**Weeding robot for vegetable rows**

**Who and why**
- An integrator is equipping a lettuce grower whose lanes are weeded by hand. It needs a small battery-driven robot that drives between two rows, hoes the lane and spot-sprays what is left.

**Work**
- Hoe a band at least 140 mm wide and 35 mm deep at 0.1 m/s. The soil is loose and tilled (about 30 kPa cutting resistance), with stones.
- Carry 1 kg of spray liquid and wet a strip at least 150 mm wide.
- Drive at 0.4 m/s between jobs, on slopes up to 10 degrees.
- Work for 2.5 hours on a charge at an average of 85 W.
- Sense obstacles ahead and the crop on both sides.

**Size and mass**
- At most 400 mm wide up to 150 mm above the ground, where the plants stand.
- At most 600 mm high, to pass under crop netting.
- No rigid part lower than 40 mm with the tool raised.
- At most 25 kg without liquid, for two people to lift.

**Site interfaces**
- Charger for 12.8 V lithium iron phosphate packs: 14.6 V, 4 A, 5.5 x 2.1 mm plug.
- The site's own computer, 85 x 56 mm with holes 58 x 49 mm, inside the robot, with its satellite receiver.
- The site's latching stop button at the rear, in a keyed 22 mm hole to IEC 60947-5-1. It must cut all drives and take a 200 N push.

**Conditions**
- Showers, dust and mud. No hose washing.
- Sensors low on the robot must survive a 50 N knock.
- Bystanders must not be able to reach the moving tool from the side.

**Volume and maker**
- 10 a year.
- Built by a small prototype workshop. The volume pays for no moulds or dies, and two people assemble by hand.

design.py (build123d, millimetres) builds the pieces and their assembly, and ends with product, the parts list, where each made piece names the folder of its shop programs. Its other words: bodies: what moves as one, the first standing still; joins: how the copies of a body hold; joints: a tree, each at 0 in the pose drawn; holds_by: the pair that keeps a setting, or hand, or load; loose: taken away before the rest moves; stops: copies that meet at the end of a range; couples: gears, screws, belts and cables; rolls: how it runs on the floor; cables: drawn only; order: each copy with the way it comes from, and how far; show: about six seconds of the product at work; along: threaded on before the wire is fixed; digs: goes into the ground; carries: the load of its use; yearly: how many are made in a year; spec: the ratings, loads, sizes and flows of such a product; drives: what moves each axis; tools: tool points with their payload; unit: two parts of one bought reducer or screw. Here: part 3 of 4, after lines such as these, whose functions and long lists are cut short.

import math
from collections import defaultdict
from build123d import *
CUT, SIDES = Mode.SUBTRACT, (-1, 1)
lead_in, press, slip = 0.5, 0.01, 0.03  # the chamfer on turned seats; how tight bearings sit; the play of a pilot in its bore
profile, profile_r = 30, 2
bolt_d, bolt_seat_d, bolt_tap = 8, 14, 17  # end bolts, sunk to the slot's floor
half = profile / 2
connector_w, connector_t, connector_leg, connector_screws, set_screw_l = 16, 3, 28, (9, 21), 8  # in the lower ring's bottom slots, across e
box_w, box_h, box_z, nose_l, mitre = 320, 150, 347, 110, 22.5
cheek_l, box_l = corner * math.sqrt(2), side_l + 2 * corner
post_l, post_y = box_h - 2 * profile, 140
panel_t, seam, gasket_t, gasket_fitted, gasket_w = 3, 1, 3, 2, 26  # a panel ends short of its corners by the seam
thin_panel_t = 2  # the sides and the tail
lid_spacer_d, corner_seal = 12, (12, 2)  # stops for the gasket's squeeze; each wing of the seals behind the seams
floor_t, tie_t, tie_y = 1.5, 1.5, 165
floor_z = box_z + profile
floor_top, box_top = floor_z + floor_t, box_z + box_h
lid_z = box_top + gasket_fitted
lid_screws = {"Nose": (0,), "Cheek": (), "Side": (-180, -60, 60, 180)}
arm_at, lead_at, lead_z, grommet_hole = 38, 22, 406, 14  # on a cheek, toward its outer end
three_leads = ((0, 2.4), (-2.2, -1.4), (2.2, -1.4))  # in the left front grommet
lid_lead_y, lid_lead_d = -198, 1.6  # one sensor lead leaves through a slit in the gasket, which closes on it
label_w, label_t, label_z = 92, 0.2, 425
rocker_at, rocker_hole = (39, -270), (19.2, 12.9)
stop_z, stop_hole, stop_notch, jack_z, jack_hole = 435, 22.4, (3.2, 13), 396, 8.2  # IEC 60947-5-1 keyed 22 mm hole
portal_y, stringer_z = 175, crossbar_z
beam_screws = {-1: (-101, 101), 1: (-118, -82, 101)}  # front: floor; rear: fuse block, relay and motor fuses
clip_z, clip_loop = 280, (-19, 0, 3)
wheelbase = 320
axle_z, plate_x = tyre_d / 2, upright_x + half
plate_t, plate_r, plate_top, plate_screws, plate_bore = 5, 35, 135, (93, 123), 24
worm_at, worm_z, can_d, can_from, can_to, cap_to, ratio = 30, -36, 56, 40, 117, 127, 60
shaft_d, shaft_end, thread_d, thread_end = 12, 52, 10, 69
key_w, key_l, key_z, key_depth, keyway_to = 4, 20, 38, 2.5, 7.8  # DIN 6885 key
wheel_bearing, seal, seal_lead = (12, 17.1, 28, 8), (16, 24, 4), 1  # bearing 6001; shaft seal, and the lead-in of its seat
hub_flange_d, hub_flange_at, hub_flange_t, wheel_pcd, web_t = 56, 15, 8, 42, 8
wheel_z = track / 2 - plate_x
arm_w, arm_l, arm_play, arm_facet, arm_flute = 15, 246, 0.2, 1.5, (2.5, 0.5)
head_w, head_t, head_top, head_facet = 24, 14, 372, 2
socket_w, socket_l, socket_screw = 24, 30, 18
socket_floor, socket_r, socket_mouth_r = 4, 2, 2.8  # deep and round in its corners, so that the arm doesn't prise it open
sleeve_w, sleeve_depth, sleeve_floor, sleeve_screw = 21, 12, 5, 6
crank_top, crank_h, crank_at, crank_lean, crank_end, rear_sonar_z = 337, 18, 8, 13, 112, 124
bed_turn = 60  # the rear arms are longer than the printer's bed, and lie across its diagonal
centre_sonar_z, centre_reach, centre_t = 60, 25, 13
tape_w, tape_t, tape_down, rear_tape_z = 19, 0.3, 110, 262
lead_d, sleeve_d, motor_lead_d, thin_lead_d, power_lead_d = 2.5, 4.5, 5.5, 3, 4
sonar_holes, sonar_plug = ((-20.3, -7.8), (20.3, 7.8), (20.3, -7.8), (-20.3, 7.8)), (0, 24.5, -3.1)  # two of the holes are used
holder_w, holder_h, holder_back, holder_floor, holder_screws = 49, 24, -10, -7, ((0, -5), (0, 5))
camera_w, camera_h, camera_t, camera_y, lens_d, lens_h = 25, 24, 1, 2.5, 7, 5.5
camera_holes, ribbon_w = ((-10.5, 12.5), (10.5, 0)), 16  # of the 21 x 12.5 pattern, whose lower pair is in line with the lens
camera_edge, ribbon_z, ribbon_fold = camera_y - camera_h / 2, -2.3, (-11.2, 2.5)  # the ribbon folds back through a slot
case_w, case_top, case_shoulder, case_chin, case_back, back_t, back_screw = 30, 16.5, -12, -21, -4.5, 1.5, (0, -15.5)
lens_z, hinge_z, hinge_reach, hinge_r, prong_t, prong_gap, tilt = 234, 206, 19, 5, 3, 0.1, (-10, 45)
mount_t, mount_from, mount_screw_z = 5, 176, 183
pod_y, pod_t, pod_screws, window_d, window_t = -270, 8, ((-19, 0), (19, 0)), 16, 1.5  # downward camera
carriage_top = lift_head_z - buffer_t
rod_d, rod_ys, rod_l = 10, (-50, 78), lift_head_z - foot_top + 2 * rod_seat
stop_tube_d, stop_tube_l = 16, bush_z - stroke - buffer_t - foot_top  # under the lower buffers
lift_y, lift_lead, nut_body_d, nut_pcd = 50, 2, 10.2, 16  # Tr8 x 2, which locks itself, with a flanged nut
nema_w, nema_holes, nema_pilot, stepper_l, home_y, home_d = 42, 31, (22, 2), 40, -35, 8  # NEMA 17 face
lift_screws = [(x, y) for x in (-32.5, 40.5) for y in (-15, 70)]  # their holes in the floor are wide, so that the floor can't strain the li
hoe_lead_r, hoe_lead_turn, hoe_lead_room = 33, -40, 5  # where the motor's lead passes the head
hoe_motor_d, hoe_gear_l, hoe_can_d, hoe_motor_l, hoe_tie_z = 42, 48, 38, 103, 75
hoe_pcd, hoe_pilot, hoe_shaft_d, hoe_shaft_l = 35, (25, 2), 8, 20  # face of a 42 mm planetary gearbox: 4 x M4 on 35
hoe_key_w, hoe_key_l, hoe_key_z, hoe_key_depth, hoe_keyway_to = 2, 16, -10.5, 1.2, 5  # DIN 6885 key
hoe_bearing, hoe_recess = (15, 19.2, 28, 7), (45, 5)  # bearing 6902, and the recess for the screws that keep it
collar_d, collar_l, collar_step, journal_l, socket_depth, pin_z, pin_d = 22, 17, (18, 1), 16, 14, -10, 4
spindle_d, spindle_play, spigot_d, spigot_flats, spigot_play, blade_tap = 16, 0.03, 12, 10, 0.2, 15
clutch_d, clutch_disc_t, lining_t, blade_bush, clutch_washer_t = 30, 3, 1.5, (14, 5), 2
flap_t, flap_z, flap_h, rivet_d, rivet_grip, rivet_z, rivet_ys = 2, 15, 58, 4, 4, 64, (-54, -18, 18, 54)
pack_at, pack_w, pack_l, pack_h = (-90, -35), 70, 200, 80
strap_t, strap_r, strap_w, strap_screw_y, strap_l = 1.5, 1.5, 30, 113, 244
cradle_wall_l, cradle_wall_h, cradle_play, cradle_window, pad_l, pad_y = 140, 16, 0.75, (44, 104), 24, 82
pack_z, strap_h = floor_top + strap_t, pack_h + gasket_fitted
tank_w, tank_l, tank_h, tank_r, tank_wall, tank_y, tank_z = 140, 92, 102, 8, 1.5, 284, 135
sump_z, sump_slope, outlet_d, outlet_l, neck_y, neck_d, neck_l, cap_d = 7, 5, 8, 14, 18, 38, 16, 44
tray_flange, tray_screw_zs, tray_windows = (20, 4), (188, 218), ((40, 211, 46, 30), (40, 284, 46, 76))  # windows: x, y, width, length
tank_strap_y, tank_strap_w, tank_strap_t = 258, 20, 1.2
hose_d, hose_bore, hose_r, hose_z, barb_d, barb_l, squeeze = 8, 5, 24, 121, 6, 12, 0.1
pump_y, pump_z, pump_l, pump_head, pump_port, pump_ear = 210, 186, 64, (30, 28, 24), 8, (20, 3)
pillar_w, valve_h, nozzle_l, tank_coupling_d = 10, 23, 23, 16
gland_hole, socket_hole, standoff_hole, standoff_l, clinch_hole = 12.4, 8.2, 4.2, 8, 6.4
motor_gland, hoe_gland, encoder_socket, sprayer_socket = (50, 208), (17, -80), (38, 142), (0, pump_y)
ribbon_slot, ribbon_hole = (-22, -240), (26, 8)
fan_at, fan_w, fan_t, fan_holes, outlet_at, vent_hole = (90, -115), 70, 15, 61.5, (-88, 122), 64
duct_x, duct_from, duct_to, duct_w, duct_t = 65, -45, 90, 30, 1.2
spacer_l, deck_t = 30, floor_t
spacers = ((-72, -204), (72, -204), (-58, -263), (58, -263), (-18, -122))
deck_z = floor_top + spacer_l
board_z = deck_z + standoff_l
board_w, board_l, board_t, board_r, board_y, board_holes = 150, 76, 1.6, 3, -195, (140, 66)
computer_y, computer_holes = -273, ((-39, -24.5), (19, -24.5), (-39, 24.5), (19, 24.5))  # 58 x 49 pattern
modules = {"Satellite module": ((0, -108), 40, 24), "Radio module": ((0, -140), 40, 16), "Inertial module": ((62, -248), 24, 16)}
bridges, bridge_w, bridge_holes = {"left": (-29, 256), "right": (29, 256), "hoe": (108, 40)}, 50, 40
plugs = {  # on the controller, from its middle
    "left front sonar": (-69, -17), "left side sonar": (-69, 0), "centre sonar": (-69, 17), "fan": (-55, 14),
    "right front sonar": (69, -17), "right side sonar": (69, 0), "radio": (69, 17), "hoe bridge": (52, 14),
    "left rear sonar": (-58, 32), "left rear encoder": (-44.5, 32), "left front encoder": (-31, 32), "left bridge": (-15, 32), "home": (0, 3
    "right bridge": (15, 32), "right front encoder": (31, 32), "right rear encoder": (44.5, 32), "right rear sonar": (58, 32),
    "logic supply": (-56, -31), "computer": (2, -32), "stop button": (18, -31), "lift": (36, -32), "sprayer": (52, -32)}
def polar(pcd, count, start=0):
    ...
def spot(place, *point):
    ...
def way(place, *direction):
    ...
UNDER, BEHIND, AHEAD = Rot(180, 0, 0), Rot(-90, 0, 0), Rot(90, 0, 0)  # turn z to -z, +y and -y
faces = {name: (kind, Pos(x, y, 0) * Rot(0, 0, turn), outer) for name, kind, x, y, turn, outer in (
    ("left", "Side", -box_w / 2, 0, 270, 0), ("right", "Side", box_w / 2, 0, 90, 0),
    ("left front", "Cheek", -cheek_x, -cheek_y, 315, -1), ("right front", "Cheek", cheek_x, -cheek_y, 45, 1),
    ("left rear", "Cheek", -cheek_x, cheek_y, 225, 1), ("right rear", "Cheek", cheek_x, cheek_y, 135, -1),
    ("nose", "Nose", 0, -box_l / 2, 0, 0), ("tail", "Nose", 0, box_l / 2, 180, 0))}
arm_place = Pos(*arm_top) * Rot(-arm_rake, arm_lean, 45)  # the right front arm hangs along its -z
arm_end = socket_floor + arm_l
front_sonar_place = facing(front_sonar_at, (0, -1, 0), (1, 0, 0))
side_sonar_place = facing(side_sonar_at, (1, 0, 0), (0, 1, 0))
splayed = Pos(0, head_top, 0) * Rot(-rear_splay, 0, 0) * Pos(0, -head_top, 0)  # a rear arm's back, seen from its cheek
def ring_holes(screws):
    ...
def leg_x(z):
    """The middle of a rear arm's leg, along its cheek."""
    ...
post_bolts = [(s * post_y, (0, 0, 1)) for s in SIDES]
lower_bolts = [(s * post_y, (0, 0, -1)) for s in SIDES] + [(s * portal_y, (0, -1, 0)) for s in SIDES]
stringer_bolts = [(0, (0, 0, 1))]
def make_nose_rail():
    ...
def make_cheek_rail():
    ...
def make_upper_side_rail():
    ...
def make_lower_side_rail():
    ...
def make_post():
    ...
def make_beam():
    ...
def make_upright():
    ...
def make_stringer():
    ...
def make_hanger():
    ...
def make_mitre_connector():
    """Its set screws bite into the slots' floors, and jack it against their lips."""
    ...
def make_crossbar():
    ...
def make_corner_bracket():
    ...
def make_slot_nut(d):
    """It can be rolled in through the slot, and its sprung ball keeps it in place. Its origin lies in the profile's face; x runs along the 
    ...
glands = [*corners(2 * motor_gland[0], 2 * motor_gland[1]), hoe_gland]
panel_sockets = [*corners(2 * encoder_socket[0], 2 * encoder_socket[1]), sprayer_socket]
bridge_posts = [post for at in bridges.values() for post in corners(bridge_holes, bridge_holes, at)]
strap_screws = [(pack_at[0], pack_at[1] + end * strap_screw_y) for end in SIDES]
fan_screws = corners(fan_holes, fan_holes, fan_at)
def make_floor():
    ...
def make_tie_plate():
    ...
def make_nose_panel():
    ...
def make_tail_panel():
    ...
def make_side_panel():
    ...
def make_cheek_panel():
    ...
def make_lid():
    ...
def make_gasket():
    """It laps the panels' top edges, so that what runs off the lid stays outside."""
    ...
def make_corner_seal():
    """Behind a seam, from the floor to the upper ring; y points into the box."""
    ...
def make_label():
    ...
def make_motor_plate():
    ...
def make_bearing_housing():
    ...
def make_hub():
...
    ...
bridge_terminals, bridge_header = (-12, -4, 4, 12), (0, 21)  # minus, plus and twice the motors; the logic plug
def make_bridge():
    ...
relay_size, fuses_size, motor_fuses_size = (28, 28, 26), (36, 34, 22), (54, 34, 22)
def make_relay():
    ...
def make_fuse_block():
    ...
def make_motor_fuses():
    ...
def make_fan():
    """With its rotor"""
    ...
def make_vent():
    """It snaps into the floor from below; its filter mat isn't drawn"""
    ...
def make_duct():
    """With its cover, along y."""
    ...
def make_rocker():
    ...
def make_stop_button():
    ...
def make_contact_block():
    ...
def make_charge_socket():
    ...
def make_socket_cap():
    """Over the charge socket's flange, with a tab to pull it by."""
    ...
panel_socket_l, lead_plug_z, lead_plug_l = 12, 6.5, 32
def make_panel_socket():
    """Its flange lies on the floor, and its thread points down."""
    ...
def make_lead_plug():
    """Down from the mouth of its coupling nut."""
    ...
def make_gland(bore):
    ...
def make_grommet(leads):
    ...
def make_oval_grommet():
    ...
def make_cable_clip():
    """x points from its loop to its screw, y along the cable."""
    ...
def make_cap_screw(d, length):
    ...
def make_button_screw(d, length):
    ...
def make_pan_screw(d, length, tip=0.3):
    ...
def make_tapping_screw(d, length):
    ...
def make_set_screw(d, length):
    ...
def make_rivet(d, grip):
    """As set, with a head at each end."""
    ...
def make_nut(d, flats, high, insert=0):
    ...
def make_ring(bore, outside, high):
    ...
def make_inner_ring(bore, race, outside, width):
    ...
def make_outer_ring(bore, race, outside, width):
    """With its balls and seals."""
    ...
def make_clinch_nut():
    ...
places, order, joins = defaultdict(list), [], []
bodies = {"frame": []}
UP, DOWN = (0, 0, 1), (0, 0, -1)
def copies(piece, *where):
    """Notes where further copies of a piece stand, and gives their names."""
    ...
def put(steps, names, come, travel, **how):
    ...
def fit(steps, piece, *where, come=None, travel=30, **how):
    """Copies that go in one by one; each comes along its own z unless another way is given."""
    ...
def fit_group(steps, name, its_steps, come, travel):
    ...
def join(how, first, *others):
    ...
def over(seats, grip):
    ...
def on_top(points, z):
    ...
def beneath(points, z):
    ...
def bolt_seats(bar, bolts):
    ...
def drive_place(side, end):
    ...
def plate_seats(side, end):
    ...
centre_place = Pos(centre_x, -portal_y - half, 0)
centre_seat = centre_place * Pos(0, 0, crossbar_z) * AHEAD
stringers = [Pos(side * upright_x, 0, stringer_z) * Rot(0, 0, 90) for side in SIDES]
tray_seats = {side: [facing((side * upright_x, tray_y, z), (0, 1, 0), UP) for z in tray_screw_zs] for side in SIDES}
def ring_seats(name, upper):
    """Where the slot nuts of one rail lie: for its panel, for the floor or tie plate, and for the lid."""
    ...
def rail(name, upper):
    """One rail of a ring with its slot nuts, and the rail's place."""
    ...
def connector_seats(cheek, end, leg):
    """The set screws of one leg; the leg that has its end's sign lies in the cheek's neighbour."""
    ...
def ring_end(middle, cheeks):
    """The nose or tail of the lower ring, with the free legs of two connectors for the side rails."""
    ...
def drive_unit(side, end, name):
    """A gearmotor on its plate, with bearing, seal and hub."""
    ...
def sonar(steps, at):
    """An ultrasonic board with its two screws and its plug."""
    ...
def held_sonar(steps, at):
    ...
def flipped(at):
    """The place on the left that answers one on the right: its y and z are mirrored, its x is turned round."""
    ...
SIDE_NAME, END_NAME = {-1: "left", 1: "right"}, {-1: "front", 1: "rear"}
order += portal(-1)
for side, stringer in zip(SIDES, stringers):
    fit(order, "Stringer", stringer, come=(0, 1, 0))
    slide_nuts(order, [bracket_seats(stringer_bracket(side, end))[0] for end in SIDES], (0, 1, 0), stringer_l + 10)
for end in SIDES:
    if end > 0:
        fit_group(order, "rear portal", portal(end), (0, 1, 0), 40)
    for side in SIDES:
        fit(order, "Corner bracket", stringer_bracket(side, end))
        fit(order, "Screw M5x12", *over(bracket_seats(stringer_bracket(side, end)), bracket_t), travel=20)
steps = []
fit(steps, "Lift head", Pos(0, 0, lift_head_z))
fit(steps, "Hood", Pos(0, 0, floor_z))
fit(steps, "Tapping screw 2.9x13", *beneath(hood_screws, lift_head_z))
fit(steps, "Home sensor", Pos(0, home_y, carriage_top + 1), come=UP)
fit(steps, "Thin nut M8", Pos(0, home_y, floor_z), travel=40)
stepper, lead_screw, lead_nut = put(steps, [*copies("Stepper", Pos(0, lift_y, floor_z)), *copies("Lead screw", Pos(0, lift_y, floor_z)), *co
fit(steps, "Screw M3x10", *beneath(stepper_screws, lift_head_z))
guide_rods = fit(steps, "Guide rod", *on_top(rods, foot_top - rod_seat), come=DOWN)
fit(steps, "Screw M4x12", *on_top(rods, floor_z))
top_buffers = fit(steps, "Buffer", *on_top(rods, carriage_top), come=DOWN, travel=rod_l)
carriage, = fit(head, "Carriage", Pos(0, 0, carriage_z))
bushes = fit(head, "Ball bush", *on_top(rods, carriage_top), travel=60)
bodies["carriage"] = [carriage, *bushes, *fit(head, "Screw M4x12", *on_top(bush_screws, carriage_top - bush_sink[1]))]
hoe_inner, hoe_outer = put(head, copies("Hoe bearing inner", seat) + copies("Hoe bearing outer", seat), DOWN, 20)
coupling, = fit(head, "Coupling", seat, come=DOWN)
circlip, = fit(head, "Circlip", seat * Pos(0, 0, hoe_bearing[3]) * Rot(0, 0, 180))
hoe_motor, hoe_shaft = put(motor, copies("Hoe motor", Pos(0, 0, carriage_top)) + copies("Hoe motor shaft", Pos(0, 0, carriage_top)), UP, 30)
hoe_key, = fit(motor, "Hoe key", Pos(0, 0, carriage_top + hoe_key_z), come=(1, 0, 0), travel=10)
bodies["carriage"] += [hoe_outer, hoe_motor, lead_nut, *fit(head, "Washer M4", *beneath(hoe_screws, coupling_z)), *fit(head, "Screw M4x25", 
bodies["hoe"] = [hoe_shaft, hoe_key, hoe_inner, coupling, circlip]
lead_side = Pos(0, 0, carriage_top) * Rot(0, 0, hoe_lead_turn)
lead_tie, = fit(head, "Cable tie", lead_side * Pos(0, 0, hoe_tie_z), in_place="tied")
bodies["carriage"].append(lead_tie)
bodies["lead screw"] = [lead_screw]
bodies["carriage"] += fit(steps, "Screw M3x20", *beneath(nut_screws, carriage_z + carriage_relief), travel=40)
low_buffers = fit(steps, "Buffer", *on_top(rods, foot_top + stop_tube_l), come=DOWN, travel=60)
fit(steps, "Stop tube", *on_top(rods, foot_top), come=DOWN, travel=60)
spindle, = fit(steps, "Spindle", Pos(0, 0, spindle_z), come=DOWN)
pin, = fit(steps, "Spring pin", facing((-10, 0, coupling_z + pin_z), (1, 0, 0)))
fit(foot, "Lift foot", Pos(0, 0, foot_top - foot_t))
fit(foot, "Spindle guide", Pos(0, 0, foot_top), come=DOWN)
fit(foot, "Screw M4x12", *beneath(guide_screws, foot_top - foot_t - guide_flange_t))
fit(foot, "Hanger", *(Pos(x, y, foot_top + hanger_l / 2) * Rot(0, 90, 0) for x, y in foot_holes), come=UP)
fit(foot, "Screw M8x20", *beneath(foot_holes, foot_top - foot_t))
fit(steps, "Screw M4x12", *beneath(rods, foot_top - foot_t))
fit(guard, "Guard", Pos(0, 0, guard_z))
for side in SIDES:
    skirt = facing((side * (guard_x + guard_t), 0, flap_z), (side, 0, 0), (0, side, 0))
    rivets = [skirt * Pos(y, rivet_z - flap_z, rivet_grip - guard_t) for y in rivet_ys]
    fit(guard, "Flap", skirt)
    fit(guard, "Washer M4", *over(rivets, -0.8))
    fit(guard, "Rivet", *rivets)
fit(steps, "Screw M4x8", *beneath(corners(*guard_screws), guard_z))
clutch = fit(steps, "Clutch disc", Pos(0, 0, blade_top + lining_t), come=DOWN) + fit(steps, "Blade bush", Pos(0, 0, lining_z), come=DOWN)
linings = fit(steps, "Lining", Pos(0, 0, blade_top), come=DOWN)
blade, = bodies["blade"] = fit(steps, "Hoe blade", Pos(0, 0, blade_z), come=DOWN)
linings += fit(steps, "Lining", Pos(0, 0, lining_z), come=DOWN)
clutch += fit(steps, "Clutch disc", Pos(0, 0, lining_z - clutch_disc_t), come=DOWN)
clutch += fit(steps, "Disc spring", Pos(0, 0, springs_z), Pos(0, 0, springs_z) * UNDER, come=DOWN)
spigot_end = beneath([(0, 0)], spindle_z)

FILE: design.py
bodies["hoe"] += [spindle, pin, *clutch, *linings, *fit(steps, "Wide washer M6", *spigot_end), *fit(steps, "Button screw M6x12", *over(spigot_end, clutch_washer_t))]
fit_group(order, "hoe lift", steps, DOWN, 320)
fit(order, "End bolt", *(seat for at in stringers for seat in bolt_seats(at, stringer_bolts)), travel=50)

# The lower ring: the side rails are bolted to the beams, and its two ends slide into them
for name in SIDE_NAME.values():
    steps, at = rail(name, upper=False)
    fit_group(order, f"lower {name} rail", steps, way(at, 0, -1, 0), 40)
    fit(order, "Post", *(at * Pos(s * post_y, 0, half + post_l / 2) * Rot(0, 90, 0) for s in SIDES), come=UP)
    fit(order, "End bolt", *bolt_seats(at, lower_bolts), travel=50)
for end, middle in zip(SIDES, ("nose", "tail")):
    cheeks = [f"{name} {END_NAME[end]}" for name in SIDE_NAME.values()]
    fit_group(order, "lower " + middle, ring_end(middle, cheeks), (0, end, 0), 40)
    for name in cheeks:
        outer = faces[name][2]
        fit(order, "Set screw M5", *connector_seats(name, outer, outer))

# The floor
steps = []
floor, = fit(steps, "Floor", Pos(0, 0, floor_z))
# Nuts and standoffs clinch themselves, here and in the deck: the sheet flows into their undercuts
join("press", floor, *fit(steps, "Clinch nut M5", *beneath(strap_screws, floor_z)), *fit(steps, "Standoff M3", *on_top(bridge_posts, floor_z), come=DOWN))
for at in glands:
    fit(steps, "Gland", *beneath([at], floor_z))
    fit(steps, "Gland nut", Pos(*at, floor_top) * Rot(0, 0, 90))
fit(steps, "Panel socket", *on_top(panel_sockets, floor_top))
fit(steps, "Thin nut M8", *beneath(panel_sockets, floor_z))
join("snap", floor, *fit(steps, "Vent", *on_top([fan_at, outlet_at], floor_z), come=DOWN))
fit(steps, "Fan", Pos(*fan_at, floor_top))
fit(steps, "Tapping screw 4.8x13", *beneath(fan_screws, floor_z))
join("glue", floor, *fit(steps, "Duct", Pos(duct_x, duct_from, floor_top)))
join("snap", floor, *fit(steps, "Oval grommet", Pos(*ribbon_slot, floor_z)))
fit(steps, "Spacer", *on_top(spacers, floor_top))
fit(steps, "Screw M4x8", *beneath(spacers, floor_z))
pod = Pos(0, pod_y, floor_top + pod_t) * Rot(0, 180, 0)
join("glue", floor, *fit(steps, "Camera window", Pos(0, pod_y, floor_top)))
fit(steps, "Camera pod", pod, come=UP)
fit(steps, "Tapping screw 2.9x9.5", *beneath([(x, pod_y + y) for x, y in pod_screws], floor_z))
fit(steps, "Camera", pod, come=UP)
fit(steps, "Tapping screw 2.2x6.5", *(pod * Pos(x, y, -camera_t) * UNDER for x, y in camera_holes))
fit_group(order, "floor", steps, UP, 150)
fit(order, "Screw M5x10", *over([at for name in faces for at in ring_seats(name, upper=False)["plate"]], floor_t), *(Pos(x, -portal_y, floor_top) for x in beam_screws[-1]))
fit(order, "Washer M4", *on_top(lift_screws, floor_top))
fit(order, "Screw M4x8", *on_top(lift_screws, floor_top + 0.8))

# Drives and wheels
drives = {}
for side in SIDES:
    for end in SIDES:
        name = f"{SIDE_NAME[side]} {END_NAME[end]}"
        steps, drives[name] = drive_unit(side, end, name)
        fit_group(order, name + " drive", steps, (side, 0, 0), 80)
        fit(order, "Screw M6x12", *over(plate_seats(side, end), plate_t))
        wheel = drive_place(side, end) * Pos(0, 0, wheel_z)
        _, drives[name]["tyre"] = parts = put(order, copies("Rim", wheel) + copies("Tyre", wheel), (side, 0, 0), 60)
        seats = [wheel * Pos(x, y, web_t / 2) for x, y in polar(wheel_pcd, 4, 45)]
        bodies[name + " wheel"] += parts + fit(order, "Washer M5", *seats) + fit(order, "Screw M5x16", *over(seats, 1))

# The sprayer
steps = []
tray, = fit(steps, "Tray", Pos(0, 0, 0))
tank_coupling, = fit(steps, "Tank coupling", Pos(0, tank_y, tray_z), come=DOWN)
fit(steps, "Gland nut", Pos(0, tank_y, tank_z))
nozzle_at = Pos(0, nozzle_y, tank_z)
nozzle, = fit(steps, "Nozzle", nozzle_at)
fit(steps, "Gland nut", *beneath([(0, nozzle_y)], tray_z))
pressure = Pos(0, nozzle_y, pressure_z)
pressure_hose, = fit(steps, "Pressure hose", pressure, travel=2 * barb_l)
join("crimp", pressure_hose, *fit(steps, "Hose clip", *over([pressure], barb_l / 2), *over([pressure], pressure_l - barb_l / 2), travel=pressure_l + barb_l))
pump, = fit(steps, "Pump", Pos(0, pump_y, pump_z), travel=2 * barb_l)
join("press", pressure_hose, nozzle, pump)
fit(steps, "Tapping screw 2.9x9.5", *(Pos(x, pillar_y - pump_ear[1] - 1, z) * AHEAD for x, z in pump_screws))
# This hose is bent by hand and pushed onto its barbs, with its clips slid on beforehand
suction_hose, = fit(steps, "Suction hose", Pos(*suction_from), in_place="threaded")
join("crimp", suction_hose, *fit(steps, "Hose clip", *over([Pos(*suction_from) * AHEAD, Pos(*suction_to) * UNDER], barb_l / 2), in_place="threaded"))
join("press", suction_hose, tank_coupling, pump)
fit_group(order, "sprayer", steps, (0, 1, 0), 60)
fit(order, "Washer M5", *over(tray_seats[-1] + tray_seats[1], tray_flange[1]))
fit(order, "Screw M5x12", *over(tray_seats[-1] + tray_seats[1], tray_flange[1] + 1), travel=20)
for x, y in panel_sockets:
    order.append({"put": copies("Lead plug", Pos(x, y, floor_top - lead_plug_z)), "path": [[0, 0, -profile], [math.copysign(box_w / 2, x), 0, 0] if x else [0, box_l / 2, 0]]})

# Battery and electronics
fit(order, "Cradle", Pos(*pack_at, floor_top))
fit(order, "Battery", Pos(*pack_at, pack_z), travel=100)
steps = []
join("glue", *fit(steps, "Hold-down", Pos(*pack_at, pack_z)), *fit(steps, "Pad", *beneath([(pack_at[0], pack_at[1] + end * pad_y) for end in SIDES], pack_z + strap_h)))
fit_group(order, "hold-down", steps, UP, 110)
fit(order, "Screw M5x10", *on_top(strap_screws, pack_z + strap_t))
fuses_at, relay_at, motor_fuses_at = (Pos(x, portal_y, floor_top) for x in beam_screws[1])
fit(order, "Fuse block", fuses_at)
fit(order, "Relay", relay_at)
fit(order, "Motor fuses", motor_fuses_at)
fit(order, "Screw M5x12", *over([fuses_at, relay_at, motor_fuses_at], 2))
bridge_z = floor_z + standoff_l
fit(order, "Bridge", *on_top(bridges.values(), bridge_z))
fit(order, "Screw M3x6", *on_top(bridge_posts, bridge_z + board_t))

steps = []
deck, = fit(steps, "Deck", Pos(0, 0, deck_z))
small_posts = board_posts + sum(module_posts.values(), [])
join("press", deck, *fit(steps, "Standoff M3", *on_top(small_posts, deck_z), come=DOWN), *fit(steps, "Standoff M2.5", *on_top(computer_posts, deck_z), come=DOWN))
join("snap", deck, *fit(steps, "Oval grommet", Pos(*ribbon_slot, deck_z)))
fit_group(order, "deck", steps, UP, 100)
fit(order, "Screw M4x8", *on_top(spacers, deck_z + deck_t))
fit(order, "Controller", Pos(0, board_y, board_z))
fit(order, "Computer", Pos(0, computer_y, board_z))
for name, (at, _, _) in modules.items():
    fit(order, name, Pos(*at, board_z))
fit(order, "Screw M3x6", *on_top(small_posts, board_z + board_t))
fit(order, "Screw M2.5x6", *on_top(computer_posts, board_z + board_t))

# The upper ring, the panels and the arms
steps, side_rails = [], []
for name in faces:
    its_steps, at = rail(name, upper=True)
    if name == "left":
        steps += its_steps
        fit(steps, "Tie plate", *(Pos(0, 0, box_top - profile - tie_t) * Rot(0, 0, turn) for turn in (0, 180)), come=DOWN)
    else:
        fit_group(steps, f"upper {name} rail", its_steps, UP, 40)
    fit(steps, "Screw M5x10", *over(ring_seats(name, upper=True)["plate"], tie_t))
    side_rails += [at] * (faces[name][0] == "Side")
fit_group(order, "upper ring", steps, UP, 60)
fit(order, "End bolt", *(seat for at in side_rails for seat in bolt_seats(at, post_bolts)), travel=50)

arm_seats, lead_holes, sonars = {}, {}, {}
for name, (kind, face, outer) in sorted(faces.items(), key=lambda item: item[1][0]):  # the cheeks first: the other panels close on their seals
    wall, steps = face * Pos(0, 0, box_z) * AHEAD, []
    thickness = thin_panel_t if kind == "Side" or name == "tail" else panel_t
    sheet, = fit(steps, f"{name.capitalize() if kind == 'Nose' else kind} panel", wall if outer >= 0 else wall * Pos(0, 0, panel_t) * Rot(0, 180, 0))
    if kind == "Cheek":
        lead_holes[name] = face * Pos(outer * lead_at, 0, lead_z) * AHEAD
        join("snap", sheet, *fit(steps, "Triple grommet" if name == "left front" else "Grommet", lead_holes[name]))
        join("glue", sheet, *fit(steps, "Corner seal", *(face * Pos(s * cheek_l / 2, 0, floor_top) * Rot(0, 0, s * mitre) for s in SIDES), come=way(wall, *DOWN)))
    if name == "nose":
        join("glue", sheet, *fit(steps, "Label", face * Pos(0, -panel_t, label_z) * AHEAD))
    if name == "tail":
        button, jack = (face * Pos(0, -thickness, z) * AHEAD for z in (stop_z, jack_z))
        fit(steps, "Stop button", button)
        fit(steps, "Contact block", button * Pos(0, 0, -thickness) * UNDER)
        charge_socket, = fit(steps, "Charge socket", jack)
        fit(steps, "Thin nut M8", jack * Pos(0, 0, -thickness) * UNDER)
        bodies["socket cap"] = fit(steps, "Socket cap", jack)
    if len(steps) > 1:
        fit_group(order, name + " panel", steps, way(wall, *UP), 60)
    else:
        put(order, [sheet], way(wall, *UP), 30)
    seats = over(ring_seats(name, upper=True)["panel"] + ring_seats(name, upper=False)["panel"], thickness)
    if kind == "Cheek":
        arm_seats[name] = seats.pop(-1 if outer > 0 else -2)
    if name == "nose":
        fit(order, "Button screw M5x10", seats.pop())
    fit(order, "Screw M5x10", *seats)

tapes = {}

for side in SIDES:
    name, on_side, steps = SIDE_NAME[side], (lambda at: at) if side > 0 else flipped, []
    arm = on_side(arm_place)
    bar, = fit(steps, "Front arm", arm * Pos(0, 0, -socket_floor))
    fit(steps, f"{name.capitalize()} arm head", head_place(name + " front"), come=way(arm, *UP))
    fit(steps, f"{name.capitalize()} foot", Pos(*spot(arm, 0, 0, -arm_end)), come=way(arm, *DOWN))
    fit(steps, "Tapping screw 2.9x13", arm * Pos(0, -sleeve_w / 2, -socket_screw) * AHEAD, arm * Pos(0, sleeve_w / 2, sleeve_screw - arm_end) * BEHIND)
    sonars[name + " front"] = sonar(steps, on_side(front_sonar_place))
    sonars[name + " side"] = held_sonar(steps, on_side(side_sonar_place))
    if side > 0:
        tapes["right front"] = arm * Pos(0, 0, -tape_down)
        join("glue", bar, *fit(steps, "Front tape", tapes["right front"], in_place="wound"))
    fit_group(order, name + " front arm", steps, way(arm_seats[name + " front"], *UP), 30)

    steps, (_, face, outer) = [], faces[name + " rear"]
    flat = face * Pos(0, -panel_t, 0) * AHEAD * splayed
    crank, = fit(steps, f"{name.capitalize()} rear arm", flat * Rot(0, 0, -outer * bed_turn))
    sonars[name + " rear"] = held_sonar(steps, flat * Pos(outer * leg_x(rear_sonar_z), rear_sonar_z, head_t - holder_back))
    tapes[name + " rear"] = flat * Pos(outer * leg_x(rear_tape_z), rear_tape_z, head_t - arm_w / 2) * Rot(0, 0, -outer * crank_lean) * BEHIND
    join("glue", crank, *fit(steps, "Rear tape", tapes[name + " rear"], in_place="wound"))
    fit_group(order, name + " rear arm", steps, way(arm_seats[name + " rear"], *UP), 30)
fit(order, "Screw M5x25", *over(arm_seats.values(), head_t), travel=40)

steps, hinge = [], centre_place * Pos(0, -centre_t - hinge_reach, hinge_z)
fit(steps, "Centre arm", centre_place)
sonars["centre"] = held_sonar(steps, centre_place * Pos(0, -centre_t - centre_reach + holder_back, centre_sonar_z) * AHEAD)
mount, = fit(steps, "Camera mount", hinge, come=(0, -1, 0))
fit(steps, "Screw M4x25", centre_place * Pos(0, -centre_t - mount_t, mount_screw_z) * AHEAD)
fit(steps, "Lock nut M4", centre_place * Pos(0, 0, mount_screw_z) * BEHIND)
fit_group(order, "centre arm", steps, (0, -1, 0), 30)
fit(order, "Screw M5x20", *over([centre_seat], centre_t))
steps, eye = [], hinge * Pos(0, lens_h - hinge_r, lens_z - hinge_z) * AHEAD
bodies["camera"] = [*fit(steps, "Camera case", eye), *fit(steps, "Camera", eye, come=(0, 1, 0)),
                    *fit(steps, "Camera back", eye, come=(0, 1, 0)), *fit(steps, "Tapping screw 2.2x6.5", eye * Pos(*back_screw, case_back - back_t) * UNDER)]
fit_group(order, "camera", steps, UP, 20)
ears = 2.5 * prong_t + 2 * prong_gap
fit(order, "Screw M3x20", hinge * Pos(-ears, 0, 0) * Rot(0, -90, 0))
fit(order, "Lock nut M3", hinge * Pos(ears, 0, 0) * Rot(0, 90, 0))

# The lid
join("glue", "Upper side rail-1", *fit(order, "Gasket", Pos(0, 0, box_top)))  # it sticks to all eight rails
fit(order, "Lid spacer", *on_top(ring_holes(lid_screws), box_top))
steps = []
join("snap", *fit(steps, "Lid", Pos(0, 0, lid_z)), *fit(steps, "Rocker", Pos(*rocker_at, lid_z + panel_t)))
fit_group(order, "lid", steps, UP, 40)
for name, (kind, _, _) in faces.items():
    fit(order, "Screw M5x12" if kind == "Nose" else "Button screw M5x12", *over(ring_seats(name, upper=True)["lid"], gasket_fitted + panel_t))

# The tank goes in from behind, over the tray's lip, and down into its coupling
steps = []
tank, = fit(steps, "Tank", Pos(0, tank_y, tank_z))
fit(steps, "Tank cap", Pos(0, tank_y + neck_y, tank_z + tank_h + neck_l))
order += [{"group": "tank", "steps": steps}, {"put": ["@tank"], "path": [[0, 0, 30], [0, 120, 0]]}]
join("press", tank_coupling, tank)  # the coupling's O-ring
join("tie", *fit(order, "Tank strap", Pos(0, tank_strap_y, 0), in_place="tied"), tray, tank)

# ---------------------------------------------------------------- cables

def cable(d, colour, *points, radius=None):
    """Straight runs through points, their corners rounded. A point is (x, y, z), with its body after it if that isn't the frame."""
    body, at = [p[3] if len(p) > 3 else "frame" for p in points], [Vector(p[:3]) for p in points]
    runs = [(b - a).normalized() for a, b in zip(at, at[1:])]
    wants = [0, *((radius or 3.3 * d) * math.tan(math.radians(u.get_angle(v)) / 2) for u, v in zip(runs, runs[1:])), 0]
    room = [min(1, (b - a).length / max(u + v, 0.01)) for a, b, u, v in zip(at, at[1:], wants, wants[1:])]
    through = [(body[0], at[0], runs[0])]
    for k in range(1, len(at) - 1):
        cut = wants[k] * min(room[k - 1], room[k])
        through += [(body[k], at[k] - runs[k - 1] * cut, runs[k - 1]), (body[k], at[k] + runs[k] * cut, runs[k])]
    through.append((body[-1], at[-1], runs[-1]))
    kept = [p for p, before in zip(through[1:], through) if (p[1] - before[1]).length > 0.5]
    return {"d": d, "finish": colour + " rubber", "through": [[b, [round(v, 2) for v in p], [round(v, 3) for v in u]] for b, p, u in [through[0], *kept]]}


def plug(name, z, aside=0):
    """From a plug of the controller straight up to z."""
    x, y = plugs[name]
    return (x + aside, board_y + y, board_z + board_t + 6), (x + aside, board_y + y, z)


def down_to(x, y, z, end):
    return (x, y, z), (x, y, end)


def through_cheek(name, z, x=0, y=0):
    """Down from z and out through a cheek's grommet, x and y off its middle."""
    inside = spot(lead_holes[name], x, y, -18)
    return (*inside[:2], z), inside, *(spot(lead_holes[name], x, y, out) for out in (-3, 6, 22))


def into_sonar(name):
    return spot(sonars[name] * Pos(*sonar_plug), 0, 18, 0), spot(sonars[name], *sonar_plug)


def under_tape(name, d):
    return [spot(tapes[name], 0, -arm_w / 2 - d / 2 - 0.2, z) for z in (26, -26)]


def sleeved(lead, d, top, bottom=0):
    """The black sleeve or inline plug on the last stretch of a lead that lies between two heights."""
    first = max(k for k, (_, at, _) in enumerate(lead["through"]) if at[2] >= top)
    return {"d": d, "finish": "black rubber", "through": [p for p in lead["through"][first:] if p[1][2] >= bottom]}


def ducted(lane, z_in, z_out):
    """Rearward through the duct, between two heights. Its lanes are four abreast, from the lowest row up."""
    x, z = duct_x + 6.5 * (lane % 4 - 1.5), floor_top + 7 + 8 * (lane // 4)
    return (x, duct_from - 52, z_in), (x, duct_from - 12, z), (x, duct_to + 12, z), (x, duct_to + 48, z_out)


def motor_lead(side, end, hang, rise, inside, fuse, over_fuse):
    """From a gearmotor's socket up through its gland to its own fuse."""
    x, y, z = spot(drive_place(side, end), *motor_socket)
    gx, gy = side * motor_gland[0], end * motor_gland[1]
    return cable(motor_lead_d, "black", (x, y, z), (x, y, z + 14), *hang, (gx, gy, box_z - 2), (gx, gy, rise), *inside, *on_motor_fuses(fuse, 14, over_fuse), radius=17)


def bridge_terminal(name, k):
    return bridges[name][0] + bridge_terminals[k], bridges[name][1] - 19, bridge_z + board_t + 14


def on_header(name, z):
    return down_to(bridges[name][0], bridges[name][1] + bridge_header[1], z, bridge_z + board_t + 9)


def on_motor_fuses(fuse, y, z):
    return down_to(*spot(motor_fuses_at, 10 * (fuse - 2), y, 0)[:2], z, floor_top + motor_fuses_size[2])


def on_fuses(x, y, z):
    return down_to(*spot(fuses_at, x, y, 0)[:2], z, floor_top + fuses_size[2])


def on_relay(x, y, z):
    return down_to(*spot(relay_at, x, y, 0)[:2], z, floor_top + relay_size[2])


def on_rocker(x, z):
    return down_to(rocker_at[0] + x, rocker_at[1], z, lid_z + panel_t - 14)


def on_bridge(name, k, z):
    return (*bridge_terminal(name, k)[:2], z), bridge_terminal(name, k)


def on_socket(x, y, z):
    return down_to(x, y, z, floor_top + 8)


def back(points):
    return tuple(reversed(points))


left_front_lead = cable(lead_d, "green", *plug("left front sonar", 440), *through_cheek("left front", 440, *three_leads[0]), (-163, -285, 392), (-178, -290, 355), (-160, -292, 330), (-171, -292, 297),
                        (-202, -294, 288), (-237, -296, 275), (-238, -300, 243), (-215, -304, 227), (-197, -308, 225), (-188, -314, 196), (-158, -326, 135), *into_sonar("left front"), radius=30)
left_side_lead = cable(lead_d, "green", *plug("left side sonar", 444), *through_cheek("left front", 444, *three_leads[1]), (-158, -278, 365), (-170, -276, 333), (-146, -276, 313), (-130, -280, 288),
                       (-138, -294, 215), (-155, -311, 150), *into_sonar("left side"), radius=30)
centre_lead = cable(lead_d, "green", *plug("centre sonar", 448), *through_cheek("left front", 448, *three_leads[2]), (-124, -282, 357), (-98, -265, 335), (-67, -235, 312), (-68, -225, 272),
                    (-43, -225, 211), (-27, -227, 172), (0, -238, 138), *into_sonar("centre"), radius=30)
right_side_lead = cable(lead_d, "green", *plug("right side sonar", 444), *through_cheek("right front", 444), (134, -276, 375), (123, -270, 339), (123, -268, 312), (123, -266, 278), (133, -244, 246),
                        (147, -258, 186), (160, -292, 152), *into_sonar("right side"), radius=30)
gap_z = box_top + gasket_fitted / 2
right_front_lead = cable(lid_lead_d, "orange", *plug("right front sonar", 470), (105, lid_lead_y, gap_z), (178, lid_lead_y, gap_z), (193, -212, 474), (195, -222, 441), (161, -252, 409), (133, -266, 380),
                         (119, -262, 345), (120, -250, 295), (140, -234, 280), (160, -252, 266), *under_tape("right front", sleeve_d), (136, -312, 135), *into_sonar("right front"), radius=20)
behind_case = case_back - back_t - 1.5
ribbon = [cable(2, "black", (ribbon_slot[0] + k, computer_y + 8, board_z + board_t + 5.5), (ribbon_slot[0] + k, computer_y + 8, 440), (ribbon_slot[0] + k, ribbon_slot[1], 440),
                (ribbon_slot[0] + k, ribbon_slot[1], 328 + k / 2), (18 + k, -230, 305 + k / 2), (16 + k, -218, 282),
                *((*spot(eye, k, y, z), "camera") for y, z in ((38, behind_case), (ribbon_fold[0], behind_case), (ribbon_fold[0], ribbon_z), (camera_edge, ribbon_z))), radius=10)
          for k in range(-7, 8, 2)]  # the flat cable's cores, side by side
hoe_lead = cable(motor_lead_d, "black", *back(on_bridge("hoe", 3, 462)), (60, -50, 462), (*hoe_gland, 462), (*hoe_gland, 292),
                 *((*spot(lead_side, x, 0, z), "carriage") for x, z in ((hoe_lead_r, 292 - carriage_top), (hoe_lead_r, 8), (hoe_lead_x, 66), (hoe_lead_x, hoe_motor_l - 10))), radius=28)
plus_post, minus_post = ((x + pack_at[0], y + pack_at[1] + 6, pack_z + pack_h + 5) for x, y in battery_posts)
block_y, plug_end = box_l / 2 - 38, floor_top - lead_plug_z - lead_plug_l

# Supply rails
#   Battery, 12.8 V 18 Ah, 30 A: 4 mm2 to the fuse block, whose minus bus is the star point. The charge socket (14.6 V, 4 A) has its own 5 A fuse there.
#   Drive rail, 12.8 V, 30 A fuse: through the 40 A relay to the three bridges.
#   Logic rail, 12.8 V, 7.5 A fuse: through the rocker to the controller, and back to the minus bus. The rocker's wires have slack, and pull off its blades.
#   Tool rail, 12.8 V, 5 A fuse on the controller: from the logic rail through the stop button, which also feeds the relay's coil, so that it cuts every motor, the pump and the valve.
#   5 V, 3 A: from the controller's converter to its microcontroller, the computer, the sonars, the encoders, the radio and the bridges' logic.
# Loads and inputs
#   Wheel motors, 4 A each, 20 A stalled: each side's pair on its 43 A bridge, each motor behind its own 10 A fuse, by 2 x 1.5 mm2. Their worms and the shorted bridge brake them.
#   Hoe motor, 4 A, 13 A stalled: the third bridge, behind a 5 A fuse, by 2 x 1.5 mm2. The motor leads end in ferrules, which pass their glands.
#   The controller reads each bridge's current-sense output. It keeps a side to 14 A, the hoe to 6 A and all three to 27 A.
#   A stone slips the blade's clutch, at 5 A. After half a second over 4.5 A the controller stops the hoe, backs the wheels off by 30 mm and lifts the tines clear.
#   It turns the hoe only while the tines are on the ground or in it, and stops all drives at a tilt of 20 degrees or after a second without the radio link.
#   Wheel encoders: an M8 plug each under the floor, and on to the controller. Seven sonars and the home sensor: a lead each to the controller's plug of that name.
#   Lift stepper, 1.2 A a phase: the controller's A4988, with its heat sink. Pump (1 A) and nozzle valve (0.3 A): its two MOSFETs, by one lead of four cores with an M8 plug. Fan (0.15 A): the logic rail.
#   Both cameras, the satellite module and the inertial module: the computer. Radio: the controller.
#   The controller's sockets: JST XH for sensors, bridges, radio and fan, XA for the sprayer and the computer, PH for the lift, VH with two ways for the supply and three for the stop button.
# A lead of several cores, and the downward camera's flat cable, is one line that ends at its plug or at one of its terminals
cables = [
    left_front_lead, sleeved(left_front_lead, sleeve_d, 195), left_side_lead, sleeved(left_side_lead, sleeve_d, 278), centre_lead, sleeved(centre_lead, sleeve_d, 300),
    right_side_lead, sleeved(right_side_lead, 7, 305, 272), right_front_lead, sleeved(right_front_lead, sleeve_d, 250), sleeved(right_front_lead, 4, 470, 445), *ribbon, hoe_lead,
    motor_lead(-1, -1, [(-34, -192, 172), (-42, -205, 212), (-50, -208, 280)], 402, [(-15, -165, 402), (20, -122, 402), *ducted(0, 407, 424)], 1, 424),
    motor_lead(1, -1, [(50, -198, 172), (54, -206, 222), (36, -208, 268), (35, -208, 312)], 402, [(58, -170, 402), *ducted(1, 407, 431)], 3, 431),
    motor_lead(-1, 1, [(-28, 172, 190), (-28, 176, 215), (-28, 200, 236), (-28, 204, 280)], 424, [], 0, 424),
    motor_lead(1, 1, [(30, 172, 190), (32, 176, 215), (36, 200, 236), (42, 206, 280)], 438, [], 2, 438),
    cable(motor_lead_d, "black", *back(on_motor_fuses(0.5, 38, 436)), *on_bridge("left", 3, 436)),
    cable(motor_lead_d, "black", *back(on_motor_fuses(2.5, 38, 424)), *on_bridge("right", 3, 424)),
    cable(power_lead_d, "red", plus_post, (plus_post[0], 130, plus_post[2]), *on_fuses(-5, 14, plus_post[2])),
    cable(power_lead_d, "black", minus_post, (minus_post[0], 115, minus_post[2]), *on_fuses(6, 14, minus_post[2])),
    cable(power_lead_d, "red", *back(on_fuses(-5, 38, 420)), *on_relay(-8, 15, 420)),
    cable(power_lead_d, "red", *back(on_relay(8, 31, 440)), *on_bridge("left", 1, 440)),
    cable(power_lead_d, "red", *back(on_relay(8, 15, 452)), *on_bridge("right", 1, 452)),
    cable(power_lead_d, "black", *back(on_fuses(6, 38, 431)), *on_bridge("left", 0, 431)),
    cable(power_lead_d, "black", *back(on_fuses(6, 30, 458)), *on_bridge("right", 0, 458)),
    cable(thin_lead_d, "red", *back(on_relay(8, 23, 446)), *on_motor_fuses(4, 38, 446)),
    cable(thin_lead_d, "red", *back(on_motor_fuses(4, 14, 425)), (116, 100, 425), *on_bridge("hoe", 1, 425)),
    cable(thin_lead_d, "black", *back(on_fuses(13, 34, 456)), (88, 160, 456), (92, 100, 425), *on_bridge("hoe", 0, 425)),
    cable(thin_lead_d, "black", spot(jack, 0, 0, -13), spot(jack, 0, 0, -26), (-32, 292, jack_z), (-32, 280, 445), *on_fuses(0, 38, 445)),
    cable(2, "red", *back(on_fuses(-5, 24, 449)), *back(ducted(11, 460, 449)), (80, -200, 462), (-40, -225, 468), (-40, -262, 468), *on_rocker(-6, 468)),
    cable(2, "red", *back(on_rocker(6, 460)), (45, -232, 460), (-10, -250, 458), *back(plug("logic supply", 458, 2))),
    cable(2, "black", *plug("logic supply", 454, -2), *ducted(8, 454, 443), *on_fuses(13, 18, 443)),
    cable(power_lead_d, "red", *plug("stop button", 448), *ducted(9, 448, 462), (22, 220, 462), (8, 250, stop_z), (8, block_y, stop_z)),
    cable(2, "red", (-8, block_y, stop_z), (-8, 262, stop_z), *on_relay(-8, 31, stop_z)),
    cable(2, "black", *back(on_relay(-8, 23, 414)), *on_fuses(6, 22, 414)),
    cable(thin_lead_d, "grey", *plug("home", 436), *down_to(0, home_y, 436, carriage_top + 35)),
    cable(thin_lead_d, "grey", *plug("lift", 440), (42, -50, 440), (42, 20, 440), *down_to(nema_w / 2 + 3.5, lift_y, 440, floor_z + stepper_l - 3)),
    cable(2, "black", *plug("fan", 457), (40, -160, 457), *down_to(fan_at[0], fan_at[1] - fan_w / 2 + 1, 430, floor_top + fan_t)),
    cable(thin_lead_d, "grey", *plug("hoe bridge", 444), (100, -60, 436), *on_header("hoe", 436)),
    cable(thin_lead_d, "black", *plug("sprayer", 452), *ducted(10, 452, 414), *on_socket(*sprayer_socket, 414)),
    cable(thin_lead_d, "black", (*sprayer_socket, plug_end), (*sprayer_socket, pump_z + pump_l)),
    cable(thin_lead_d, "black", (8, pump_y, pump_z + pump_l), (8, pump_y, 266), *down_to(25, nozzle_y + 7, 266, 200), (25, nozzle_y, 178), (25, nozzle_y, tank_z + valve_h / 2 + 9)),
    cable(3.5, "grey", *plug("computer", 444), *down_to(-20, computer_y + 24.5, 444, board_z + board_t + 8.5)),
    cable(lead_d, "grey", *plug("radio", 440), *down_to(*modules["Radio module"][0], 440, board_z + board_t + 6)),
    cable(lead_d, "grey", *back(down_to(*modules["Inertial module"][0], 440, board_z + board_t + 6)), *down_to(8, computer_y + 24.5, 440, board_z + board_t + 8.5)),
    cable(lead_d, "black", *back(down_to(*modules["Satellite module"][0], 453, board_z + board_t + 6)), (66, computer_y, 453), *((x, computer_y, board_z + board_t + 8) for x in (66, 43.5))),
    cable(0.5, "white", spot(pod, 0, camera_edge, ribbon_z), spot(pod, 0, -39, ribbon_z), spot(pod, 0, -39, -50), *down_to(0, computer_y - 24, pod.position.Z + 50, board_z + board_t + 5.5), radius=5)]
for k, side in enumerate(SIDES):
    name = SIDE_NAME[side]
    cables.append(cable(thin_lead_d, "grey", *plug(name + " bridge", 444), *ducted(6 + k, 444, 452 + 4 * k), (side * 34, 240, 452 + 4 * k), *on_header(name, 452 + 4 * k)))
    cables.append(cable(lead_d, "green", *plug(name + " rear sonar", 436), *ducted(2 + k, 436, 446), (side * 75, 200, 450), *through_cheek(name + " rear", 450), (side * 165, 275, 392), (side * 176, 280, 362),
                        (side * 166, 284, 334), (side * 146, 294, 312), *under_tape(name + " rear", lead_d), *into_sonar(name + " rear"), radius=15))
    for end in SIDES:
        x, y, cap_y = side * encoder_socket[0], end * encoder_socket[1], end * (wheelbase / 2 - worm_at + 2)
        hang = [(side * 47, portal_y - 19, clip_z + 22), (side * 47, portal_y - 19, clip_z - 14), (x, cap_y, 250)] if end > 0 else [(x, cap_y, 270)]
        cables.append(cable(thin_lead_d, "black", *plug(f"{name} {END_NAME[end]} encoder", 440), *(ducted(4 + k, 440, 418) if end > 0 else ()), *on_socket(x, y, 418 if end > 0 else 440)))
        cables.append(cable(thin_lead_d, "black", (x, y, plug_end), (x, y, plug_end - 14), *hang, (x, cap_y, axle_z + cap_to)))


if __name__ == "__main__":
    def every(piece, shape):
        return [at * shape for at in places[piece]]

    assembly = Compound(children=[
        *every("Nose rail", make_nose_rail()),  # Nose rail
        *every("Cheek rail", make_cheek_rail()),  # Cheek rail
        *every("Upper side rail", make_upper_side_rail()),  # Upper side rail
        *every("Lower side rail", make_lower_side_rail()),  # Lower side rail
        *every("Post", make_post()),  # Post
        *every("Beam", make_beam()),  # Beam
        *every("Upright", make_upright()),  # Upright
        *every("Crossbar", make_crossbar()),  # Crossbar
        *every("Stringer", make_stringer()),  # Stringer
        *every("Hanger", make_hanger()),  # Hanger
        *every("Mitre connector", make_mitre_connector()),  # Mitre connector
        *every("Nose panel", make_nose_panel()),  # Nose panel
        *every("Tail panel", make_tail_panel()),  # Tail panel
        *every("Side panel", make_side_panel()),  # Side panel
        *every("Cheek panel", make_cheek_panel()),  # Cheek panel
        *every("Lid", make_lid()),  # Lid
        *every("Floor", make_floor()),  # Floor
        *every("Tie plate", make_tie_plate()),  # Tie plate
        *every("Deck", make_deck()),  # Deck
        *every("Cradle", make_cradle()),  # Cradle
        *every("Hold-down", make_hold_down()),  # Hold-down
        *every("Lift foot", make_lift_foot()),  # Lift foot
        *every("Lift head", make_lift_head()),  # Lift head
        *every("Gasket", make_gasket()),  # Gasket
        *every("Pad", make_pad()),  # Pad
        *every("Label", make_label()),  # Label
        *every("Motor plate", make_motor_plate()),  # Motor plate
        *every("Bearing housing", make_bearing_housing()),  # Bearing housing
        *every("Hub", make_hub()),  # Hub
        *every("Right arm head", make_right_arm_head()),  # Right arm head
        *every("Left arm head", make_left_arm_head()),  # Left arm head
        *every("Front arm", make_front_arm()),  # Front arm
        *every("Right foot", make_right_foot()),  # Right foot
        *every("Left foot", make_left_foot()),  # Left foot
        *every("Right rear arm", make_right_rear_arm()),  # Right rear arm
        *every("Left rear arm", make_left_rear_arm()),  # Left rear arm
        *every("Centre arm", make_centre_arm()),  # Centre arm
        *every("Sonar holder", make_sonar_holder()),  # Sonar holder
        *every("Camera case", make_camera_case()),  # Camera case
        *every("Camera back", make_camera_back()),  # Camera back
        *every("Camera mount", make_camera_mount()),  # Camera mount
        *every("Camera pod", make_camera_pod()),  # Camera pod
        *every("Hood", make_hood()),  # Hood
        *every("Carriage", make_carriage()),  # Carriage
        *every("Coupling", make_coupling()),  # Coupling
        *every("Spindle", make_spindle()),  # Spindle
        *every("Hoe blade", make_hoe_blade()),  # Hoe blade
        *every("Spindle guide", make_spindle_guide()),  # Spindle guide
        *every("Clutch disc", make_clutch_disc()),  # Clutch disc
        *every("Guard", make_guard()),  # Guard
        *every("Flap", make_flap()),  # Flap
        *every("Buffer", make_buffer()),  # Buffer
        *every("Tray", make_tray()),  # Tray
        *every("Controller", make_controller()),  # Controller
        *every("Corner bracket", make_corner_bracket()),  # Corner bracket
        *every("Slot nut M5", make_slot_nut(5)),  # Slot nut M5
        *every("Slot nut M6", make_slot_nut(6)),  # Slot nut M6
        *every("Right gear case", make_right_gear_case()),  # Right gear case

        *every("Left gear case", make_left_gear_case()),  # Left gear case
        *every("Gear cover", make_gear_cover()),  # Gear cover
        *every("Motor can", make_motor_can()),  # Motor can
        *every("Armature", make_armature()),  # Armature
        *every("Output shaft", make_output_shaft()),  # Output shaft
        *every("Key", make_key(shaft_d / 2 - key_depth, key_w, key_l)),  # Key
        *every("Hoe key", make_key(hoe_shaft_d / 2 - hoe_key_depth, hoe_key_w, hoe_key_l)),  # Hoe key
        *every("Wheel bearing inner", make_inner_ring(*wheel_bearing)),  # Wheel bearing inner
        *every("Wheel bearing outer", make_outer_ring(*wheel_bearing)),  # Wheel bearing outer
        *every("Hoe bearing inner", make_inner_ring(*hoe_bearing)),  # Hoe bearing inner
        *every("Hoe bearing outer", make_outer_ring(*hoe_bearing)),  # Hoe bearing outer
        *every("Shaft seal", make_shaft_seal()),  # Shaft seal
        *every("Seal track", make_seal_track()),  # Seal track
        *every("Rim", make_rim()),  # Rim
        *every("Tyre", make_tyre()),  # Tyre
        *every("Sonar board", make_sonar_board()),  # Sonar board
        *every("Transducer", make_transducer()),  # Transducer
        *every("Crystal", make_crystal()),  # Crystal
        *every("Sonar plug", make_sonar_plug()),  # Sonar plug
        *every("Front tape", make_tape(arm_w, sleeve_d)),  # Front tape
        *every("Rear tape", make_tape(head_t, lead_d)),  # Rear tape
        *every("Camera", make_camera()),  # Camera
        *every("Camera window", make_camera_window()),  # Camera window
        *every("Guide rod", make_guide_rod()),  # Guide rod
        *every("Ball bush", make_ball_bush()),  # Ball bush
        *every("Stop tube", make_ring(rod_d + 0.2, stop_tube_d, stop_tube_l)),  # Stop tube
        *every("Circlip", make_circlip()),  # Circlip
        *every("Blade bush", make_ring(spigot_d + slip, *blade_bush)),  # Blade bush
        *every("Lining", make_ring(blade_bush[0] + spigot_play, clutch_d, lining_t)),  # Lining
        *every("Disc spring", make_disc_spring()),  # Disc spring
        *every("Spring pin", make_ring(2.4, pin_d, 20)),  # Spring pin
        *every("Stepper", make_stepper()),  # Stepper
        *every("Lead screw", make_lead_screw()),  # Lead screw
        *every("Lead nut", make_lead_nut()),  # Lead nut
        *every("Hoe motor", make_hoe_motor()),  # Hoe motor
        *every("Hoe motor shaft", make_hoe_motor_shaft()),  # Hoe motor shaft
        *every("Home sensor", make_home_sensor()),  # Home sensor
        *every("Battery", make_battery()),  # Battery
        *every("Tank", make_tank()),  # Tank
        *every("Tank cap", make_tank_cap()),  # Tank cap
        *every("Tank coupling", make_tank_coupling()),  # Tank coupling
        *every("Tank strap", make_tank_strap()),  # Tank strap
        *every("Pump", make_pump()),  # Pump
        *every("Suction hose", make_suction_hose()),  # Suction hose
        *every("Pressure hose", make_pressure_hose()),  # Pressure hose
        *every("Hose clip", make_hose_clip()),  # Hose clip
        *every("Nozzle", make_nozzle()),  # Nozzle
        *every("Computer", make_computer()),  # Computer
        *every("Satellite module", make_sensor_module("Satellite module")),  # Satellite module
        *every("Radio module", make_sensor_module("Radio module")),  # Radio module
        *every("Inertial module", make_sensor_module("Inertial module")),  # Inertial module
        *every("Bridge", make_bridge()),  # Bridge
        *every("Relay", make_relay()),  # Relay
        *every("Fuse block", make_fuse_block()),  # Fuse block
        *every("Motor fuses", make_motor_fuses()),  # Motor fuses
        *every("Fan", make_fan()),  # Fan
        *every("Vent", make_vent()),  # Vent
        *every("Duct", make_duct()),  # Duct
        *every("Rocker", make_rocker()),  # Rocker
        *every("Stop button", make_stop_button()),  # Stop button
        *every("Contact block", make_contact_block()),  # Contact block
        *every("Charge socket", make_charge_socket()),  # Charge socket
        *every("Socket cap", make_socket_cap()),  # Socket cap
        *every("Gland", make_gland(motor_lead_d + 0.4)),  # Gland
        *every("Panel socket", make_panel_socket()),  # Panel socket
        *every("Lead plug", make_lead_plug()),  # Lead plug
        *every("Gland nut", make_nut(12, 17, 5)),  # Gland nut
        *every("Grommet", make_grommet([(0, 0)])),  # Grommet
        *every("Triple grommet", make_grommet(three_leads)),  # Triple grommet
        *every("Corner seal", make_corner_seal()),  # Corner seal
        *every("Oval grommet", make_oval_grommet()),  # Oval grommet
        *every("Cable clip", make_cable_clip()),  # Cable clip
        *every("Cable tie", make_cable_tie()),  # Cable tie
        *every("Lid spacer", make_ring(5.3, lid_spacer_d, gasket_fitted)),  # Lid spacer
        *every("Spacer", make_nut(4, 7, spacer_l)),  # Spacer
        *every("Wide washer M6", make_ring(6.4, clutch_d, clutch_washer_t)),  # Wide washer M6
        *every("End bolt", make_cap_screw(bolt_d, 35)),  # End bolt
        *every("Screw M8x20", make_cap_screw(8, 20)),  # Screw M8x20
        *every("Screw M6x20", make_cap_screw(6, 20)),  # Screw M6x20
        *every("Screw M6x12", make_cap_screw(6, 12)),  # Screw M6x12
        *every("Screw M5x25", make_cap_screw(5, 25)),  # Screw M5x25
        *every("Screw M5x20", make_cap_screw(5, 20)),  # Screw M5x20
        *every("Screw M5x16", make_cap_screw(5, 16)),  # Screw M5x16
        *every("Screw M5x12", make_cap_screw(5, 12)),  # Screw M5x12
        *every("Screw M5x10", make_cap_screw(5, 10)),  # Screw M5x10
        *every("Screw M4x25", make_cap_screw(4, 25)),  # Screw M4x25
        *every("Screw M4x12", make_cap_screw(4, 12)),  # Screw M4x12
        *every("Screw M4x8", make_cap_screw(4, 8)),  # Screw M4x8
        *every("Screw M3x20", make_cap_screw(3, 20)),  # Screw M3x20
        *every("Screw M3x10", make_cap_screw(3, 10)),  # Screw M3x10
        *every("Screw M3x6", make_cap_screw(3, 6)),  # Screw M3x6
        *every("Screw M2.5x6", make_pan_screw(2.5, 6)),  # Screw M2.5x6
        *every("Button screw M5x10", make_button_screw(5, 10)),  # Button screw M5x10
        *every("Button screw M5x12", make_button_screw(5, 12)),  # Button screw M5x12
        *every("Button screw M6x12", make_button_screw(6, 12)),  # Button screw M6x12
        *every("Tapping screw 2.2x6.5", make_tapping_screw(2.2, 6.5)),  # Tapping screw 2.2x6.5
        *every("Tapping screw 2.9x9.5", make_tapping_screw(2.9, 9.5)),  # Tapping screw 2.9x9.5
        *every("Tapping screw 2.9x13", make_tapping_screw(2.9, 13)),  # Tapping screw 2.9x13
        *every("Tapping screw 4.8x13", make_tapping_screw(4.8, 13)),  # Tapping screw 4.8x13
        *every("Set screw M5", make_set_screw(5, set_screw_l)),  # Set screw M5
        *every("Rivet", make_rivet(rivet_d, rivet_grip)),  # Rivet
        *every("Lock nut M10", make_nut(10, 16, 8.4, 3)),  # Lock nut M10
        *every("Lock nut M4", make_nut(4, 7, 3.2, 1.8)),  # Lock nut M4
        *every("Lock nut M3", make_nut(3, 5.5, 2.4, 1.6)),  # Lock nut M3
        *every("Thin nut M8", make_nut(8, 13, 4)),  # Thin nut M8
        *every("Washer M4", make_ring(4.3, 9, 0.8)),  # Washer M4
        *every("Washer M5", make_ring(5.3, 10, 1)),  # Washer M5
        *every("Washer M10", make_ring(10.5, 20, 2)),  # Washer M10
        *every("Clinch nut M5", make_clinch_nut()),  # Clinch nut M5
        *every("Standoff M3", make_ring(3, standoff_hole, standoff_l)),  # Standoff M3
        *every("Standoff M2.5", make_ring(2.5, standoff_hole, standoff_l)),  # Standoff M2.5
    ])

BLACK, TEAL, GREY, STEEL = "black plastic", "#35b4b8 plastic", "#8a90a0 plastic", "stainless steel"
GEARMOTOR = "worm gearbox motor 12 V 45 W, 60:1, 45 rpm, 5 N m, with Hall encoder"
HOE_MOTOR = "planetary gear motor 42 mm, 71:1, 12 V 4 A, 90 rpm, 2.5 N m, with a keyed shaft"
